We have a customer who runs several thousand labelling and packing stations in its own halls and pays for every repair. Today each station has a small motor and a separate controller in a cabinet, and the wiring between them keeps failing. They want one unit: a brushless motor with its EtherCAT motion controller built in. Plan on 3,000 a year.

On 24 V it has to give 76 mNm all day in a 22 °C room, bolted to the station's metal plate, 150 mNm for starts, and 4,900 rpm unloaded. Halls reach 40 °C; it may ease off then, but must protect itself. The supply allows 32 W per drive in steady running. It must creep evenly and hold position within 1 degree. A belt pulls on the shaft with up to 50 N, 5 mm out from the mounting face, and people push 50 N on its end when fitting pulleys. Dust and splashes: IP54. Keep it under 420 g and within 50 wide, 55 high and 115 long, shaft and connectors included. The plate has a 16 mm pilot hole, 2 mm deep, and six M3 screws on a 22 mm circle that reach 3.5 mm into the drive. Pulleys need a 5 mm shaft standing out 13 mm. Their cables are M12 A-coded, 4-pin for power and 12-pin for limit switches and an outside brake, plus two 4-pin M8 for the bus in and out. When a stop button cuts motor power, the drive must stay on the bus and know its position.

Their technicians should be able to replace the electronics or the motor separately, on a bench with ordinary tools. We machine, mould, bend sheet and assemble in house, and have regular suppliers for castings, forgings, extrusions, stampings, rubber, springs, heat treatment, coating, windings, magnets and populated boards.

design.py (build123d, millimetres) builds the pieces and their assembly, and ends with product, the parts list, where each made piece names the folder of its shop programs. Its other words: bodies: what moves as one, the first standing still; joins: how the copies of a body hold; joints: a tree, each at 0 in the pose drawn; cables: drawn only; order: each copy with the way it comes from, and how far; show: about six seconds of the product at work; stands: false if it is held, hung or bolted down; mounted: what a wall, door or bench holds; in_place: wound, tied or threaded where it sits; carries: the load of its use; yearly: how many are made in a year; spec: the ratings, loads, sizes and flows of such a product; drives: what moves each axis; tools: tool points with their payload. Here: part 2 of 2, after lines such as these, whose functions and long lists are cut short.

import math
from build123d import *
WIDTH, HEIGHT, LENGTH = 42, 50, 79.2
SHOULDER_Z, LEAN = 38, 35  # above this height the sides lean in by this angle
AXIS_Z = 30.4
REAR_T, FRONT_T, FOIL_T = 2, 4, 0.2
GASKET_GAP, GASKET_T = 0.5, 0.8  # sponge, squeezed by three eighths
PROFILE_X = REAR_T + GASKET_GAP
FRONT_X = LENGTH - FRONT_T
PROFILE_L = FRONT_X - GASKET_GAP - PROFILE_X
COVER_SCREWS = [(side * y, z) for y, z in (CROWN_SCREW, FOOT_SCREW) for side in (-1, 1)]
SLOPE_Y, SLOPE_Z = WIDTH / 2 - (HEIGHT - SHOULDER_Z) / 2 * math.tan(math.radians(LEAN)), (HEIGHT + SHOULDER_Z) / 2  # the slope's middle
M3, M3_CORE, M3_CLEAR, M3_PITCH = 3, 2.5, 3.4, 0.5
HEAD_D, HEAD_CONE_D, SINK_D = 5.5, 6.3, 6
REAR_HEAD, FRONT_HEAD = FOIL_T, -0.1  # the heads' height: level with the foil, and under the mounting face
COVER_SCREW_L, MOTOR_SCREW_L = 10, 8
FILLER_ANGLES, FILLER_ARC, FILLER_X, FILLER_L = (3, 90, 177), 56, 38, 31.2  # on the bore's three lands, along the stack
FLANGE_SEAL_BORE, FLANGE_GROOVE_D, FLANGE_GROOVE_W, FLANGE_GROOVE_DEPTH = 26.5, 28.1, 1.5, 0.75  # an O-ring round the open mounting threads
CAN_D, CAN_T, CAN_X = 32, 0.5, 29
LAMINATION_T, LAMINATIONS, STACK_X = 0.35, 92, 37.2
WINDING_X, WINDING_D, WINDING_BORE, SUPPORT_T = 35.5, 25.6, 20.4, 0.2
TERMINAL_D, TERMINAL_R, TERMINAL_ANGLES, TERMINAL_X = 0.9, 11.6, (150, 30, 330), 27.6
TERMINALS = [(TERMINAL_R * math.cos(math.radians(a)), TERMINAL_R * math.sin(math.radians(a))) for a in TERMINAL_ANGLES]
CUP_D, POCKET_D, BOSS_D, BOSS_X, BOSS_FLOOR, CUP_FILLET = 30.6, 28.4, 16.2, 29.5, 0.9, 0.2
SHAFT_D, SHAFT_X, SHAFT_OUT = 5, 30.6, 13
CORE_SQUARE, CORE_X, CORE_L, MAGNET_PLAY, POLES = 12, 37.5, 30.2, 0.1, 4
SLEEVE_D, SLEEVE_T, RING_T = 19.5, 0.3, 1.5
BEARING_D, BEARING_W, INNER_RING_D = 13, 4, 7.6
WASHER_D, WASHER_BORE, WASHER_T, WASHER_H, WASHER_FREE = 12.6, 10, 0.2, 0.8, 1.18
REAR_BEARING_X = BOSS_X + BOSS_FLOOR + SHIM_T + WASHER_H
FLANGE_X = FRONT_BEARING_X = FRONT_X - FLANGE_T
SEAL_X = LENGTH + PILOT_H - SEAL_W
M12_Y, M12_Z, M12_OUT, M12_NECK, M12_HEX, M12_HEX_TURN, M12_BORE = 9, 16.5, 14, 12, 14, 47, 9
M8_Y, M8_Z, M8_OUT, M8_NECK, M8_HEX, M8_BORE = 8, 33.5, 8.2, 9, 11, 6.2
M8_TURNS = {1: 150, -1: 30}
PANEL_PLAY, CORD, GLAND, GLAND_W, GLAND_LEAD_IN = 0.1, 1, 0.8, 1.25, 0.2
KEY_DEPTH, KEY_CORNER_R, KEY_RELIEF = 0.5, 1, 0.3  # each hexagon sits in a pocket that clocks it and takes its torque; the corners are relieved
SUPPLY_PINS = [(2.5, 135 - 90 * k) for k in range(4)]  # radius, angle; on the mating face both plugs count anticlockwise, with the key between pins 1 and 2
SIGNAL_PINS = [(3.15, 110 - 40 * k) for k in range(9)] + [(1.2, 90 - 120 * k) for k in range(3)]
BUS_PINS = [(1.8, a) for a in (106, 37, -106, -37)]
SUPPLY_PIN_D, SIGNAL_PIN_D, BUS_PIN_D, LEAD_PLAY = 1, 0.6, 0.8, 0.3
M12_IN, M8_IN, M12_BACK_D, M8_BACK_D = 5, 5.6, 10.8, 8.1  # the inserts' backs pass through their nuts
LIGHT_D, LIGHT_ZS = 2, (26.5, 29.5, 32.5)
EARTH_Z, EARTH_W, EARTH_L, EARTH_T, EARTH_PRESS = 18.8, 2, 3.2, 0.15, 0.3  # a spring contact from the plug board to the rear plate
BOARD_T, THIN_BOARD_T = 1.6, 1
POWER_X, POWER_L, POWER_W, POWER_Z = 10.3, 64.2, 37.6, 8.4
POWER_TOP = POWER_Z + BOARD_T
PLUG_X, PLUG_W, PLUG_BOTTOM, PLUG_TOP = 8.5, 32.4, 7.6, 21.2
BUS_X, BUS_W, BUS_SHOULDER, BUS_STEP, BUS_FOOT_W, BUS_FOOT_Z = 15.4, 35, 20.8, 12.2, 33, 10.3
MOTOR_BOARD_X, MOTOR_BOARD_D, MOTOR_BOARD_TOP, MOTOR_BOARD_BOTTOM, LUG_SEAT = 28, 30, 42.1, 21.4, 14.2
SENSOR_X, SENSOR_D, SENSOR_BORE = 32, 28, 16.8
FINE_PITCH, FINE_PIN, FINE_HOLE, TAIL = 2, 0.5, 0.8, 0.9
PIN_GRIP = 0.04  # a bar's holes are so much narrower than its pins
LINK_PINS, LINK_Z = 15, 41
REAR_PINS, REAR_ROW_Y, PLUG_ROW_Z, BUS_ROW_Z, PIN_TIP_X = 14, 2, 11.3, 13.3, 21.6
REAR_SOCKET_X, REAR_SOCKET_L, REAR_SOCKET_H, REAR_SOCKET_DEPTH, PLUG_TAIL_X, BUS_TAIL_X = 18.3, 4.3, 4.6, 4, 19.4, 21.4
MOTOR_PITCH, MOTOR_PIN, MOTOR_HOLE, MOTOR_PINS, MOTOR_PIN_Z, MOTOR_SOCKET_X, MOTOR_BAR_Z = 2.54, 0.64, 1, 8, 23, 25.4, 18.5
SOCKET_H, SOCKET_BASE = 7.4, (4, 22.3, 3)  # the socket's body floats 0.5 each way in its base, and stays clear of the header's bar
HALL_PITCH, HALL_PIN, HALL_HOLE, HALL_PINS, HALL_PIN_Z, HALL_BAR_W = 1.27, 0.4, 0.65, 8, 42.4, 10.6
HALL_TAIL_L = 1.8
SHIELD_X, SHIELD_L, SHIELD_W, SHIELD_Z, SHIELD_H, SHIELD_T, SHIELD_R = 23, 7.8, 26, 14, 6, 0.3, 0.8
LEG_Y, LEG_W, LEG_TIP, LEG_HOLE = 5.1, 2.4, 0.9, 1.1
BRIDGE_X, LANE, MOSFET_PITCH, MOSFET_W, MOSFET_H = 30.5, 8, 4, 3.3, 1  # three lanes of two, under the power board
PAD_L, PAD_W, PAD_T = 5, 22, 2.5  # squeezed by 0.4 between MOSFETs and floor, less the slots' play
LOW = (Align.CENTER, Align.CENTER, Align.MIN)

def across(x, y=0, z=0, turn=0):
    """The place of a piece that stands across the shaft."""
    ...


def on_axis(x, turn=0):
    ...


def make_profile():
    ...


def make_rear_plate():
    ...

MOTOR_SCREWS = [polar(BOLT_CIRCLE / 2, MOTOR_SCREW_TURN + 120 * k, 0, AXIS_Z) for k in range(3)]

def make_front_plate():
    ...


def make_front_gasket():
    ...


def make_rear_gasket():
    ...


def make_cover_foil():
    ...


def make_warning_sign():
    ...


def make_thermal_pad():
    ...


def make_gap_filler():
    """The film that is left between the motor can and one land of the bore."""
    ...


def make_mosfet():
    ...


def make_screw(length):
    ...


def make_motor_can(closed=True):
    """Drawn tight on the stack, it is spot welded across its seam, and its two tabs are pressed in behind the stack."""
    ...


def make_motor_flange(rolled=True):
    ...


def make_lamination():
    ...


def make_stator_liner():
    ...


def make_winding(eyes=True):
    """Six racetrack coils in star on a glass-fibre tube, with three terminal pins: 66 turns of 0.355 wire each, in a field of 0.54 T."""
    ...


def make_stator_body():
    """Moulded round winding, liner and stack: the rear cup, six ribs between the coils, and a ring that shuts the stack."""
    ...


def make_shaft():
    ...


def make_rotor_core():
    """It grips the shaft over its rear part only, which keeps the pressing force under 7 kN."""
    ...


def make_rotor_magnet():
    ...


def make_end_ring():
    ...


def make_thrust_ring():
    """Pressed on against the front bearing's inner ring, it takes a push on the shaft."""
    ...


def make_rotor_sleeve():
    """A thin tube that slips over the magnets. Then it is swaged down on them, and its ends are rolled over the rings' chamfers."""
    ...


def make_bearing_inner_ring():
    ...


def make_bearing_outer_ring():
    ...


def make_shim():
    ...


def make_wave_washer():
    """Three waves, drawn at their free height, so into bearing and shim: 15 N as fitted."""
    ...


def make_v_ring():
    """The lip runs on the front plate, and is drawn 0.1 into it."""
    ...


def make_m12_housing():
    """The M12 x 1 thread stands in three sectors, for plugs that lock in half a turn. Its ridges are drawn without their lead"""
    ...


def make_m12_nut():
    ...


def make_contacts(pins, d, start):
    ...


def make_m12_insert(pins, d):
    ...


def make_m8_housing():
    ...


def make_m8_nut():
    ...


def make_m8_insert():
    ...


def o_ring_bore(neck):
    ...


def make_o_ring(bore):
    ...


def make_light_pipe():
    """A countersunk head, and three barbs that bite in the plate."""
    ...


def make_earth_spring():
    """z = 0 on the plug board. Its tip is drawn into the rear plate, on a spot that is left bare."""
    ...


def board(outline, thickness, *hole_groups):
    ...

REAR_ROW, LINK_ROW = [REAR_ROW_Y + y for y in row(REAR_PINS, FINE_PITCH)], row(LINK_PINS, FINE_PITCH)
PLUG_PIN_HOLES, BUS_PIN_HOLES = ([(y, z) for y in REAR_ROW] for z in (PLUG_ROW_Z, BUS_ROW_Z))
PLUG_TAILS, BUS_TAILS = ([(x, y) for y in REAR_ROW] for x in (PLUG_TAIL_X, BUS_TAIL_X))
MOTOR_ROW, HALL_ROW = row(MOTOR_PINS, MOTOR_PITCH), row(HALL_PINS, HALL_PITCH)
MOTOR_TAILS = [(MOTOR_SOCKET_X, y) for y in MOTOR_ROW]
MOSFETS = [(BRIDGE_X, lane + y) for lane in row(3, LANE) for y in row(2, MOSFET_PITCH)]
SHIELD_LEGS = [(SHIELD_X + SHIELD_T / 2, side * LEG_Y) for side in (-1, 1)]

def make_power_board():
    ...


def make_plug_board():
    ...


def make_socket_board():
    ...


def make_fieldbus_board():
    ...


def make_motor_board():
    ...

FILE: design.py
def make_sensor_board():
    with BuildSketch() as outline:
        Circle(SENSOR_D / 2)
        Circle(SENSOR_BORE / 2, mode=Mode.SUBTRACT)
    return board(outline.sketch, THIN_BOARD_T, (HALL_HOLE, [(y, HALL_PIN_Z - AXIS_Z) for y in HALL_ROW]), (TERMINAL_D + LEAD_PLAY, TERMINALS))


def pin_row(places, side, *corners):
    """Square pins along a path of straight legs, in height and length; one at each place across."""
    with BuildPart() as pins:
        for (v0, z0), (v1, z1) in zip(corners, corners[1:]):
            with Locations(*[(y, (v0 + v1) / 2, (z0 + z1) / 2) for y in places]):
                Box(side, abs(v1 - v0) + side, abs(z1 - z0) + side)
    return pins.part


def pin_bar(pins, size, at):
    with BuildPart() as bar:
        with Locations(at):
            Box(*size)
        add(pins, mode=Mode.SUBTRACT)
    return bar.part


def make_rear_pins(start, side=FINE_PIN):
    """z = 0 on the rear plate's outer face; the pins run from start into the power board's socket."""
    return pin_row(REAR_ROW, side, (0, start + FINE_PIN / 2), (0, PIN_TIP_X - FINE_PIN / 2))


def make_rear_bar(start):
    return pin_bar(make_rear_pins(0, FINE_PIN - PIN_GRIP), (REAR_PINS * FINE_PITCH, FINE_PITCH, FINE_PITCH), (REAR_ROW_Y, 0, start + FINE_PITCH / 2))


def make_rear_socket():
    """z = 0 on its mouth. The funnels catch pins that come 0.6 off."""
    with BuildPart() as strip:
        with Locations((REAR_ROW_Y, POWER_TOP + REAR_SOCKET_H / 2)):
            Box(REAR_PINS * FINE_PITCH, REAR_SOCKET_H, REAR_SOCKET_L, align=LOW)
        with Locations(*PLUG_PIN_HOLES, *BUS_PIN_HOLES):
            Box(FINE_PIN, FINE_PIN, REAR_SOCKET_DEPTH, align=LOW, mode=Mode.SUBTRACT)
        with BuildSketch():
            with Locations(*PLUG_PIN_HOLES, *BUS_PIN_HOLES):
                Rectangle(FINE_PIN + 1.2, FINE_PIN + 1.2)
        extrude(amount=0.7, taper=45, mode=Mode.SUBTRACT)
    return strip.part


def make_link_pins(side=FINE_PIN):
    return pin_row(LINK_ROW, side, (0, PLUG_X - TAIL - BUS_X + FINE_PIN / 2), (0, BOARD_T + TAIL - FINE_PIN / 2))


def make_link_bar():
    return pin_bar(make_link_pins(FINE_PIN - PIN_GRIP), (LINK_PINS * FINE_PITCH, FINE_PITCH, FINE_PITCH), (0, 0, -FINE_PITCH / 2))


def make_motor_pins(side=MOTOR_PIN):
    back = MOTOR_SOCKET_X - MOTOR_BOARD_X
    return pin_row(MOTOR_ROW, side, (0, THIN_BOARD_T), (0, back), (POWER_TOP + 3 - MOTOR_PIN_Z, back))


def make_motor_bar():
    middle = (0, MOTOR_BAR_Z + MOTOR_PITCH / 2 - MOTOR_PIN_Z, MOTOR_SOCKET_X - MOTOR_BOARD_X)
    return pin_bar(make_motor_pins(MOTOR_PIN - PIN_GRIP), (MOTOR_PINS * MOTOR_PITCH, MOTOR_PITCH, MOTOR_PITCH), middle)


def make_motor_socket():
    with BuildPart() as strip:
        Box(*SOCKET_BASE, align=LOW)
        Box(MOTOR_PITCH, MOTOR_PINS * MOTOR_PITCH, SOCKET_H, align=LOW)
        with Locations(*[(0, y, 2) for y in MOTOR_ROW]):
            Box(MOTOR_PIN, MOTOR_PIN, SOCKET_H, align=LOW, mode=Mode.SUBTRACT)
        with BuildSketch(Plane.XY.offset(SOCKET_H)):
            with Locations(*[(0, y) for y in MOTOR_ROW]):
                Rectangle(MOTOR_PIN + 0.8, MOTOR_PIN + 0.8)
        extrude(amount=-0.5, taper=45, mode=Mode.SUBTRACT)
    return strip.part


def make_socket_tails(places, side):
    with BuildPart() as tails:
        with Locations(*[(x, y, -BOARD_T - TAIL) for x, y in places]):
            Box(side, side, BOARD_T + TAIL, align=LOW)
    return tails.part


def make_stator_pins():
    """z = 0 on the motor board's rear face: the pins leave the sensor board, pass over the motor board's edge and lie on its pads."""
    front = SENSOR_X + THIN_BOARD_T + TAIL - MOTOR_BOARD_X - HALL_PIN / 2
    return pin_row(HALL_ROW, HALL_PIN, (0, front), (0, -HALL_PIN / 2), (-HALL_TAIL_L, -HALL_PIN / 2))


def make_stator_bar():
    pins = make_stator_pins()
    with BuildPart() as bar:
        with Locations((0, 0.6, THIN_BOARD_T)):
            Box(HALL_BAR_W, 3.2, SENSOR_X - CAN_X, align=LOW)
        with Locations((0, 1.3, 0)):
            Box(HALL_BAR_W, 1.8, THIN_BOARD_T, align=LOW)
        add(pins, mode=Mode.SUBTRACT)
    return bar.part


def make_shield():
    """z = 0 on the power board, x = 0 on the back wall's outer face."""
    with BuildPart() as shield:
        with BuildSketch(Plane.XY.offset(SHIELD_Z - POWER_TOP)):
            with Locations((SHIELD_L, 0)):
                RectangleRounded(2 * SHIELD_L, SHIELD_W, SHIELD_R + SHIELD_T)
                RectangleRounded(2 * (SHIELD_L - SHIELD_T), SHIELD_W - 2 * SHIELD_T, SHIELD_R, mode=Mode.SUBTRACT)
            Rectangle(2 * SHIELD_L, SHIELD_W + 1, mode=Mode.INTERSECT)
        extrude(amount=SHIELD_H)
        with Locations(*[(SHIELD_T / 2, y, 0) for _, y in SHIELD_LEGS]):
            Box(SHIELD_T, LEG_W, SHIELD_Z - POWER_TOP, align=LOW)
            Box(SHIELD_T, LEG_TIP, 2 * (BOARD_T + TAIL))
    return shield.part


if __name__ == "__main__":
    lamination, magnet, end_ring, mosfet = make_lamination(), make_rotor_magnet(), make_end_ring(), make_mosfet()
    inner_ring, outer_ring, gap_filler = make_bearing_inner_ring(), make_bearing_outer_ring(), make_gap_filler()
    cover_screw, motor_screw, light_pipe = make_screw(COVER_SCREW_L), make_screw(MOTOR_SCREW_L), make_light_pipe()
    m12_housing, m12_nut, m12_seal = make_m12_housing(), make_m12_nut(), make_o_ring(o_ring_bore(M12_NECK))
    m8_housing, m8_nut, m8_seal = make_m8_housing(), make_m8_nut(), make_o_ring(o_ring_bore(M8_NECK))
    m8_insert, m8_contacts = make_m8_insert(), make_contacts(BUS_PINS, BUS_PIN_D, 5.4 - M8_OUT)
    warning_sign = make_warning_sign()
    squeeze = (GASKET_T - GASKET_GAP) / 2
    m12_at = lambda x: [across(x, side * M12_Y, M12_Z) for side in (1, -1)]
    m8_at = lambda x, more=0: [across(x, side * M8_Y, M8_Z, turn + more) for side, turn in M8_TURNS.items()]
    supply_at, signal_at = m12_at(0)

    assembly = Compound(children=[
        across(PROFILE_X) * make_profile(),  # Profile-1
        across(0) * make_rear_plate(),  # Rear plate-1
        across(-FOIL_T) * make_cover_foil(),  # Cover foil-1
        *[Location((PROFILE_X + PROFILE_L / 2, side * SLOPE_Y, SLOPE_Z), (side * (LEAN - 90), 0, 0)) * warning_sign for side in (1, -1)],  # Warning sign
        across(REAR_T - squeeze) * make_rear_gasket(),  # Rear gasket-1
        across(FRONT_X - GASKET_GAP - squeeze) * make_front_gasket(),  # Front gasket-1
        across(FRONT_X) * make_front_plate(),  # Front plate-1
        *[across(-REAR_HEAD, y, z) * Rotation(180, 0, 0) * cover_screw for y, z in COVER_SCREWS],  # Cover screw
        *[across(LENGTH + FRONT_HEAD, y, z) * cover_screw for y, z in COVER_SCREWS],  # Cover screw
        *[across(LENGTH + FRONT_HEAD, y, z) * motor_screw for y, z in MOTOR_SCREWS],  # Motor screw
        on_axis(FRONT_X + FLANGE_GROOVE_DEPTH / 2) * make_o_ring(FLANGE_SEAL_BORE),  # Flange O-ring-1
        Location((BRIDGE_X, 0, POWER_Z - MOSFET_H - PAD_T)) * make_thermal_pad(),  # Thermal pad-1
        *[on_axis(FILLER_X, angle) * gap_filler for angle in FILLER_ANGLES],  # Gap filler

        on_axis(CAN_X) * make_motor_can(),  # Motor can-1
        on_axis(FLANGE_X) * make_motor_flange(),  # Motor flange-1
        *[on_axis(STACK_X + k * LAMINATION_T) * lamination for k in range(LAMINATIONS)],  # Lamination
        on_axis(WINDING_X) * make_winding(),  # Winding-1
        on_axis(WINDING_X) * make_stator_liner(),  # Stator liner-1
        on_axis(CAN_X) * make_stator_body(),  # Stator body-1
        on_axis(BOSS_X + BOSS_FLOOR) * make_shim(),  # Shim-1
        on_axis(REAR_BEARING_X - (WASHER_H + WASHER_FREE) / 2) * make_wave_washer(),  # Wave washer-1
        *[on_axis(x) * outer_ring for x in (REAR_BEARING_X, FRONT_BEARING_X)],  # Bearing outer ring
        *[on_axis(x) * inner_ring for x in (REAR_BEARING_X, FRONT_BEARING_X)],  # Bearing inner ring
        on_axis(SHAFT_X) * make_shaft(),  # Shaft-1
        on_axis(CORE_X) * make_rotor_core(),  # Rotor core-1
        *[on_axis(CORE_X + MAGNET_PLAY, k * 360 / POLES) * magnet for k in range(POLES)],  # Rotor magnet
        *[on_axis(x) * end_ring for x in (CORE_X - RING_T, CORE_X + CORE_L)],  # End ring
        on_axis(CORE_X - RING_T) * make_rotor_sleeve(),  # Rotor sleeve-1
        on_axis(FRONT_BEARING_X + BEARING_W) * make_thrust_ring(),  # Thrust ring-1
        on_axis(SEAL_X) * make_v_ring(),  # V-ring-1

        on_axis(SENSOR_X) * make_sensor_board(),  # Sensor board-1
        on_axis(MOTOR_BOARD_X) * make_motor_board(),  # Motor board-1
        across(MOTOR_BOARD_X, 0, HALL_PIN_Z) * make_stator_bar(),  # Stator connector bar-1
        across(MOTOR_BOARD_X, 0, HALL_PIN_Z) * make_stator_pins(),  # Stator connector pins-1
        across(MOTOR_BOARD_X, 0, MOTOR_PIN_Z) * make_motor_bar(),  # Motor header bar-1
        across(MOTOR_BOARD_X, 0, MOTOR_PIN_Z) * make_motor_pins(),  # Motor header pins-1
        Location((0, 0, POWER_Z)) * make_power_board(),  # Power board-1
        Location((MOTOR_SOCKET_X, 0, POWER_TOP)) * make_motor_socket(),  # Motor socket-1
        Location((0, 0, POWER_TOP)) * make_socket_tails(MOTOR_TAILS, MOTOR_PIN),  # Motor socket contacts-1
        across(REAR_SOCKET_X) * make_rear_socket(),  # Rear socket-1
        Location((0, 0, POWER_TOP)) * make_socket_tails(PLUG_TAILS + BUS_TAILS, FINE_PIN),  # Rear socket contacts-1
        *[Location((x, y, POWER_Z - MOSFET_H)) * mosfet for x, y in MOSFETS],  # Bridge MOSFET
        Location((SHIELD_X, 0, POWER_TOP)) * make_shield(),  # Shield-1
        across(BUS_X) * make_fieldbus_board(),  # Fieldbus board-1
        across(0, 0, BUS_ROW_Z) * make_rear_bar(BUS_X - FINE_PITCH),  # Fieldbus header bar-1
        across(0, 0, BUS_ROW_Z) * make_rear_pins(BUS_X - FINE_PITCH),  # Fieldbus header pins-1
        across(BUS_X, 0, LINK_Z) * make_link_bar(),  # Link header bar-1
        across(BUS_X, 0, LINK_Z) * make_link_pins(),  # Link header pins-1
        across(PLUG_X) * make_socket_board(),  # Socket board-1
        across(PLUG_X) * make_plug_board(),  # Plug board-1
        across(PLUG_X, 0, EARTH_Z) * make_earth_spring(),  # Earth spring-1
        across(0, 0, PLUG_ROW_Z) * make_rear_bar(PLUG_X + BOARD_T),  # Plug header bar-1
        across(0, 0, PLUG_ROW_Z) * make_rear_pins(PLUG_X - TAIL),  # Plug header pins-1

        *[place * m12_seal for place in m12_at(KEY_DEPTH + GLAND_W / 2)],  # M12 O-ring
        *[place * m12_nut for place in m12_at(REAR_T)],  # M12 nut
        supply_at * m12_housing,  # Supply housing-1
        supply_at * make_m12_insert(SUPPLY_PINS, SUPPLY_PIN_D),  # Supply insert-1
        supply_at * make_contacts(SUPPLY_PINS, SUPPLY_PIN_D, 2 - M12_OUT),  # Supply contacts-1
        signal_at * m12_housing,  # Signal housing-1
        signal_at * make_m12_insert(SIGNAL_PINS, SIGNAL_PIN_D),  # Signal insert-1
        signal_at * make_contacts(SIGNAL_PINS, SIGNAL_PIN_D, 2 - M12_OUT),  # Signal contacts-1
        *[place * m8_housing for place in m8_at(0)],  # M8 housing
        *[place * m8_seal for place in m8_at(KEY_DEPTH + GLAND_W / 2)],  # M8 O-ring
        *[place * m8_nut for place in m8_at(REAR_T, 30)],  # M8 nut
        *[place * m8_insert for place in m8_at(0)],  # M8 insert
        *[place * m8_contacts for place in m8_at(0)],  # M8 contacts
        *[across(0, 0, z) * light_pipe for z in LIGHT_ZS],  # Light pipe
    ])


def made(name, material, finish, **more):
    return {name: {"folder": name.lower().replace(" ", "_"), "material": material, "finish": finish, **more}}


def bought(name, what, material, finish, grams, **more):
    return {name: {"bought": what, "material": material, "finish": finish, "grams": grams, **more}}


def thread(male, d, pitch, start, end):
    return {"male": male, "d": d, "pitch": pitch, "from": [0, 0, start], "to": [0, 0, end]}


def header(name, what, bar_grams, pin_grams, plating="gold"):
    return {**bought(f"{name} bar", what, "PBT-GF30", "black plastic", bar_grams), **bought(f"{name} pins", what, "brass, plated", plating, pin_grams)}


def copies(name, count, first=1):
    return [f"{name}-{k}" for k in range(first, first + count)]


def put(names, way=None, travel=0):
    return {"put": [names] if isinstance(names, str) else names, **({"from": way, "travel": travel} if way else {})}


def panel_connector(name, what, grams, threads):
    """One unit as sold."""
    shell, insert, contacts = grams
    return {**bought(f"{name} housing", what, "brass, nickel plated", "chrome", shell, threads=threads),
            **bought(f"{name} insert", what, "PA66", "black plastic", insert), **bought(f"{name} contacts", what, "brass, gold plated", "gold", contacts)}


def screw(name, length, grams):
    return bought(name, f"countersunk six-lobe screw ISO 14581 M3x{length}, A2, with locking patch and sealing coat under the head", "stainless steel 304",
                  "stainless steel", grams, threads=[thread(True, M3, M3_PITCH, -length, (M3 - HEAD_CONE_D) / 2)])


def fit_connector(name, k, size, n):
    return [{"group": f"{size} {n}", "steps": [put([f"{name} {part}-{k}" for part in ("housing", "insert", "contacts")]), put(f"{size} O-ring-{n}", FRONT, 14)]},
            put(f"@{size} {n}", REAR, 15), put(f"{size} nut-{n}", FRONT, 12)]


FRONT, REAR, ABOVE, BELOW = [1, 0, 0], [-1, 0, 0], [0, 0, 1], [0, 0, -1]
M12_THREADS = [thread(True, M12_NECK, 1, KEY_DEPTH + GLAND_W, M12_IN)]
MOTOR_SOCKET = "floating board-to-board socket 1x8, 2.54 mm pitch, 7.4 mm high, float 0.5 mm each way, 4.7 A"
REAR_SOCKET = "socket strip 2x14, 2 mm pitch, side entry, 4 A"
STACK, MAGNETS, BRIDGE = copies("Lamination", LAMINATIONS), copies("Rotor magnet", POLES), copies("Bridge MOSFET", len(MOSFETS))
FILMS = copies("Gap filler", len(FILLER_ANGLES))
SHAFT_LOAD_AT = [LENGTH + 5, 0, AXIS_Z]

product = {
    "name": "Brushless servo drive with integrated motion controller",
    "yearly": 3000,
    "pieces": {
        **made("Profile", "aluminium 6063-T6", "black anodised"),
        **made("Rear plate", "aluminium 6061-T6", "aluminium"),
        **made("Front plate", "aluminium 6061-T6", "aluminium"),
        **made("Cover foil", "PET", "#c3cbc8 plastic"),
        **made("Rear gasket", "foam", "#a9d8c6 rubber"),  # both are closed-cell silicone sponge
        **made("Front gasket", "foam", "#a9d8c6 rubber"),
        **made("Thermal pad", "silicone", "grey rubber"),  # a soft ceramic-filled gap filler, self-adhesive on top and with a slick skin below
        **made("Motor can", "stainless steel 304", "stainless steel", set=True),
        **made("Motor flange", "stainless steel 304", "stainless steel", set=True),
        **made("Lamination", "electrical steel M270-35A", "steel"),
        **made("Stator body", "PPS-GF40", "black plastic"),
        **made("Shaft", "stainless steel 420", "stainless steel"),
        **made("Rotor core", "free-cutting steel 11SMnPb30", "blackened steel"),
        **made("End ring", "brass C360", "brass"),
        **made("Thrust ring", "brass C360", "brass"),
        **made("Rotor sleeve", "stainless steel 304", "stainless steel", set=True),
        **made("Shield", "nickel silver", "nickel"),
        **made("Power board", "FR4", "green"),
        **made("Fieldbus board", "FR4", "green"),
        **made("Socket board", "FR4", "green"),
        **made("Plug board", "FR4", "green"),
        **made("Motor board", "FR4", "green"),
        **made("Sensor board", "FR4", "green"),
        # Winding and magnets are no stock parts: a coil winder and a magnet maker supply them to these sizes
        **bought("Winding", "slotless three-phase motor winding 25.6 x 20.4 x 34, 24 V, 1.82 A, 3.1 ohm, class 180", "copper, self-bonding", "copper", 23.6),
        **bought("Rotor magnet", "loaf magnet 11.8 x 3.5 x 30, neodymium N42SH", "neodymium", "nickel", 7.6),
        **bought("Stator liner", "polyimide insulating tube 25.6 x 0.15, cut to 34.3, class 220, 6 kV", "polyimide", "#b8741a plastic", 0.6),
        **bought("Warning sign", "self-adhesive hot-surface sign ISO 7010 W017, 25 x 9, black on yellow, to 150 C", "PET", "#f4c20d plastic", 0.06),
        # Shielded, with clearance C3 (8 to 23 um): the shaft's fit takes 2 to 8 um of it, the seats none
        "Bearing outer ring": {"bought": "BEARING 695"},
        "Bearing inner ring": {"bought": "BEARING 695"},
        **bought("Wave washer", "wave spring washer for bearing 624, 12.6 x 10 x 0.2, 15 N", "spring steel", "bright steel", 0.07, flexible=True),
        **bought("Shim", "bearing shim 10 x 12.8 x 0.2", "stainless steel 304", "stainless steel", 0.08),
        **bought("V-ring", "V-ring shaft seal VA-005", "rubber NBR", "black rubber", 0.1),
        **screw("Cover screw", COVER_SCREW_L, 0.6),
        **screw("Motor screw", MOTOR_SCREW_L, 0.5),
        **panel_connector("Supply", "M12 A-coded panel plug, 4 pins, front mount, solder pins, quick-lock, IP67, 250 V, 4 A", (6.6, 1.2, 0.6), M12_THREADS),
        **panel_connector("Signal", "M12 A-coded panel plug, 12 pins, front mount, solder pins, quick-lock, IP67, 30 V, 1.5 A", (6.6, 1.2, 0.6), M12_THREADS),
        **panel_connector("M8", "M8 panel socket, 4 contacts, front mount, solder pins, IP67, 30 V, 3 A", (3.5, 0.6, 0.25),
                          [thread(True, M8_NECK, 0.75, KEY_DEPTH + GLAND_W, M8_IN), thread(False, 8, 1, -M8_OUT, -2.5)]),
        **bought("M12 nut", "thin panel nut M12x1, hexagon 14, 2 thick, brass", "brass, nickel plated", "chrome", 0.9, threads=[thread(False, M12_NECK, 1, 0, 2)]),
        **bought("M12 O-ring", "O-ring 10.5 x 1 NBR", "rubber NBR", "black rubber", 0.04),
        **bought("M8 nut", "panel nut M9x0.75 with collar, hexagon 11, black", "brass, blackened", "black paint", 1, threads=[thread(False, M8_NECK, 0.75, 0, 3.4)]),
        **bought("M8 O-ring", "O-ring 7.5 x 1 NBR", "rubber NBR", "black rubber", 0.03),
        **bought("Flange O-ring", "O-ring 26.5 x 1 FKM", "rubber FKM", "black rubber", 0.12),
        **bought("Gap filler", "thermal gap filler, two-part silicone paste, 2 W/m K, cures soft, -60 to 200 C", "silicone", "grey rubber", 0.27),
        **bought("Light pipe", "press-fit light pipe 2 x 7.4 with barbs", "PC", "clear", 0.03),
        **bought("Earth spring", "surface-mount spring contact, 2 wide, working height 6.5", "phosphor bronze, plated", "gold", 0.035, flexible=True),
        **header("Stator connector", "board stacking header 1x8, 1.27 mm pitch, 3 mm high", 0.15, 0.08, "tin"),
        **header("Motor header", "pin header 1x8, 2.54 mm pitch, angled, TSW series, 4.7 A", 0.15, 0.4, "tin"),
        **header("Fieldbus header", "pin header 1x14, 2 mm pitch, straight, 8.2 mm pins, 4 A", 0.14, 0.24),
        **header("Plug header", "stack-through pin header 1x14, 2 mm pitch, straight, 14 mm pins, 4 A", 0.14, 0.42),
        **header("Link header", "pin header 1x15, 2 mm pitch, straight, 2 A", 0.15, 0.33),
        **bought("Motor socket", MOTOR_SOCKET, "PBT-GF30", "black plastic", 0.7),
        **bought("Motor socket contacts", MOTOR_SOCKET, "phosphor bronze, plated", "gold", 0.07),
        **bought("Rear socket", REAR_SOCKET, "PBT-GF30", "black plastic", 0.8),
        **bought("Rear socket contacts", REAR_SOCKET, "phosphor bronze, plated", "gold", 0.15),
        **bought("Bridge MOSFET", "MOSFET CSD19537Q3, 100 V, 12 milliohm, SON 3.3 x 3.3", "epoxy and copper", "black plastic", 0.03),
    },
    "bodies": {
        "housing": ["Profile-1"],
        "rotor": ["Shaft-1", "Rotor core-1", "Rotor sleeve-1", "Thrust ring-1", "V-ring-1", *MAGNETS, *copies("End ring", 2), *copies("Bearing inner ring", 2)],
    },
    "joins": [
        ["Cover foil-1", "Rear plate-1", "glue"],
        *[[sign, "Profile-1", "glue"] for sign in copies("Warning sign", 2)],
        *[["Thermal pad-1", mosfet, "glue"] for mosfet in BRIDGE],
        *[[film, "Profile-1", "glue"] for film in FILMS],  # it clings to the land that it cures on, and carries no load
        *[[mosfet, "Power board-1", "solder"] for mosfet in BRIDGE],
        *[["Stator body-1", insert, "overmould"] for insert in ["Winding-1", "Stator liner-1", STACK[0], STACK[-1]]],
        *[[sheet, next_sheet, "crimp"] for sheet, next_sheet in zip(STACK, STACK[1:])],  # peg in pit, as they leave the die
        *[["Motor can-1", sheet, "crimp"] for sheet in STACK],
        ["Motor flange-1", "Motor can-1", "crimp"],  # the can is indented into the spigot's groove; the dents are not drawn
        ["Motor flange-1", "Bearing outer ring-2", "stake"],
        *[[part, "Shaft-1", "press"] for part in ["Rotor core-1", "Thrust ring-1", "V-ring-1", *copies("End ring", 2), *copies("Bearing inner ring", 2)]],
        *[["Rotor sleeve-1", ring, "crimp"] for ring in copies("End ring", 2)],  # swaged on the magnets too, it holds them on the core's flats
        *[[pipe, "Rear plate-1", "press"] for pipe in copies("Light pipe", len(LIGHT_ZS))],
        *[[f"{name} header pins-1", f"{name} header bar-1", "press"] for name in ("Motor", "Fieldbus", "Plug", "Link")],
        *[[pins, f"{name} board-1", "solder"] for pins, names in {
            "Winding-1": ["Motor"], "Stator connector pins-1": ["Sensor", "Motor"], "Motor header pins-1": ["Motor"],
            "Motor socket contacts-1": ["Power"], "Rear socket contacts-1": ["Power"], "Shield-1": ["Power"], "Earth spring-1": ["Plug"],
            "Fieldbus header pins-1": ["Fieldbus"], "Plug header pins-1": ["Plug", "Fieldbus"], "Link header pins-1": ["Fieldbus", "Socket"],
            "Supply contacts-1": ["Plug"], "Signal contacts-1": ["Plug"], "M8 contacts-1": ["Socket"], "M8 contacts-2": ["Socket"]}.items() for name in names],
    ],
    "joints": [{"name": "shaft", "type": "hinge", "on": "housing", "moves": "rotor", "at": [FRONT_X, 0, AXIS_Z], "axis": FRONT}],
    "drives": [{"joint": "shaft", "by": ["Winding-1", "Rotor magnet-1"], "rated": 0.076, "peak": 0.15, "speed": 4900 * 6, "brake": False}],
    "tools": [{"on": "Shaft-1", "at": SHAFT_LOAD_AT, "payload_kg": 5}],  # it lifts no payload: this is the side load of 50 N that the shaft may bear
    # Rails
    #   Motor supply: 0 to 50 V from pin 3 of the supply plug (4 A), 1.82 A rated and 3.6 A peak at 24 V, by plug header (4 A) and two contacts
    #   of the rear socket each way
    #   Electronics: 12 to 50 V from pin 2, 0.06 A at 24 V; its surge diode clamps at 82 V. On the power board a fuse and a 200 V diode lead it to a
    #   100 V converter for 10 V (0.4 A: gate drivers), which feeds 3.3 V (0.6 A: controller, fieldbus board, Hall sensors) and the 5 V output (0.1 A)
    #   Both supplies are safe low voltages, fused in the machine. Pin 4 is the functional earth, led to the housing by the earth spring
    # Consumers
    #   Winding: six 100 V MOSFETs with three gate drivers and shunts, by motor socket and header (4.7 A) and the motor board
    #   Hall sensors: three analog inputs of the controller, by stator connector, motor board and motor header
    #   Thermistors at the bridge and under the motor can: two analog inputs. From the can's and the current the controller works out the winding's
    #   temperature, and cuts the current back at 125 C there or 105 C at the bridge. The rated torque holds at 22 C, bolted to a metal plate
    #   Limit switches, touch probe or a second encoder outside: three clamped digital inputs, set to 5 V or 24 V, by signal plug and plug header
    #   A holding brake outside: one of two 0.7 A outputs on the signal plug, each a 100 V switch whose clamp diode takes the coil's energy
    #   Stop button outside: cuts the motor supply; the electronics keep position and bus
    #   EtherCAT in and out: fieldbus board, by link header, socket board and the M8 sockets; the lines are isolated for 1,500 V
    # Pins and boards carry all of this; the machine's cables end at the four connectors
    "cables": [],
    "order": [
        {"group": "front bearing", "steps": [put(["Bearing inner ring-2", "Bearing outer ring-2"]), put("Motor flange-1", FRONT, 8)]},
        # A nest holds the magnets on their flats until the sleeve is swaged. Then the rotor is magnetised, and balanced on its end rings
        {"group": "rotor", "steps": [
            put("Shaft-1"), put("End ring-2", REAR, 40), put("Rotor core-1", REAR, 40), *[put(magnet, REAR, 40) for magnet in MAGNETS],
            put("End ring-1", REAR, 12), put("Rotor sleeve-1", REAR, 40), put(["Bearing inner ring-1", "Bearing outer ring-1"], REAR, 10),
            put("@front bearing", FRONT, 25), put("Thrust ring-1", FRONT, 20)]},
        {"group": "feedback", "steps": [
            put("Sensor board-1"), put(["Stator connector bar-1", "Stator connector pins-1"], REAR, 10), put("Motor board-1", BELOW, 30),
            put(["Motor header bar-1", "Motor header pins-1"], REAR, 10)]},
        # The die locks the sheets together, and parts off a stack at 32.2 +-0.2
        {"group": "stack", "steps": [put(STACK[0]), *[put(sheet, FRONT, 1) for sheet in STACK[1:]]]},
        # The stator body is moulded in its place and the can is wrapped round it: neither is pushed on
        {"group": "motor", "steps": [
            put("Winding-1"), put("Stator liner-1", FRONT, 36), put("@stack", FRONT, 36), put("Stator body-1", REAR, 45), put("Motor can-1", FRONT, 45),
            put("Shim-1", FRONT, 45), put("Wave washer-1", FRONT, 45), put("@rotor", FRONT, 45), put("@feedback", REAR, 12)]},
        {"group": "power", "steps": [
            put("Power board-1"), put(BRIDGE, BELOW, 5), put(["Motor socket-1", "Motor socket contacts-1"], ABOVE, 10),
            put(["Rear socket-1", "Rear socket contacts-1"], ABOVE, 10), put("Shield-1", ABOVE, 15), put("Thermal pad-1", BELOW, 10)]},
        # The front plate carries the motor from the start; its plug only carries the light power board, until that enters its slots
        {"group": "front unit", "steps": [
            put("Front plate-1"), put("Flange O-ring-1", REAR, 5), put("Front gasket-1", REAR, 5), put("@motor", REAR, 25),
            put(copies("Motor screw", 3), FRONT, 15), put("@power", BELOW, 25)]},
        {"group": "plugs", "steps": [put("Plug board-1"), put("Earth spring-1", REAR, 5), put(["Plug header bar-1", "Plug header pins-1"], FRONT, 8)]},
        {"group": "sockets", "steps": [put("Socket board-1"), put(["Link header bar-1", "Link header pins-1"], FRONT, 8)]},
        {"group": "fieldbus", "steps": [put("Fieldbus board-1"), put(["Fieldbus header bar-1", "Fieldbus header pins-1"], REAR, 10)]},
        # The nuts are tightened with threadlocker, the M12 to 1.5 N m and the M8 to 0.8 N m. Only then are the boards soldered, so that their joints stay unstressed
        {"group": "rear unit", "steps": [
            put("Rear plate-1"), put("Cover foil-1", REAR, 5),
            *fit_connector("Supply", 1, "M12", 1), *fit_connector("Signal", 1, "M12", 2), *fit_connector("M8", 1, "M8", 1), *fit_connector("M8", 2, "M8", 2),
            put(copies("Light pipe", len(LIGHT_ZS)), REAR, 25), put("Rear gasket-1", FRONT, 15),
            put("@plugs", FRONT, 15), put("@sockets", FRONT, 15), put("@fieldbus", FRONT, 15)]},
        put("Profile-1"), put(copies("Warning sign", 2), ABOVE, 15),
        # The filler is dispensed on the lands and spread a little thicker than the gap. The can wipes the surplus into the free room behind it, and it cures in place
        {**put(FILMS), "in_place": "poured"},
        put("@front unit", FRONT, 70), put(copies("Cover screw", 4, 5), FRONT, 15),
        put("@rear unit", REAR, 30), put(copies("Cover screw", 4), REAR, 15),
        put("V-ring-1", FRONT, 20),
    ],
    "show": [{"move": {"shaft": 90}, "seconds": 0.6}, {"move": {"shaft": 180}, "seconds": 0.6}, {"move": {"shaft": 360}, "seconds": 0.8},
             {"move": {"shaft": 1440}, "seconds": 2.2, "steady": True}, {"move": {"shaft": 0}, "seconds": 2}],
    "stands": False,
    "mounted": ["Front plate-1"],
    "carries": [{"on": ["Shaft-1"], "newtons": 50}],
    # The motor flange and its O-ring shut the six mounting threads from behind
    "spec": {"size": [LENGTH + SHAFT_OUT + M12_OUT, WIDTH, HEIGHT], "grams": 399, "volts": 24, "watts": 32, "ip": 54,
             "mates": [["Front plate-1", "PCD 22"]],
             "loads": [{"on": "Shaft-1", "newtons": 50, "way": BELOW, "at": SHAFT_LOAD_AT}, {"on": "Shaft-1", "newtons": 50, "way": REAR, "at": SHAFT_LOAD_AT},
                       {"joint": "shaft", "newton_metres": 0.15}]},
}
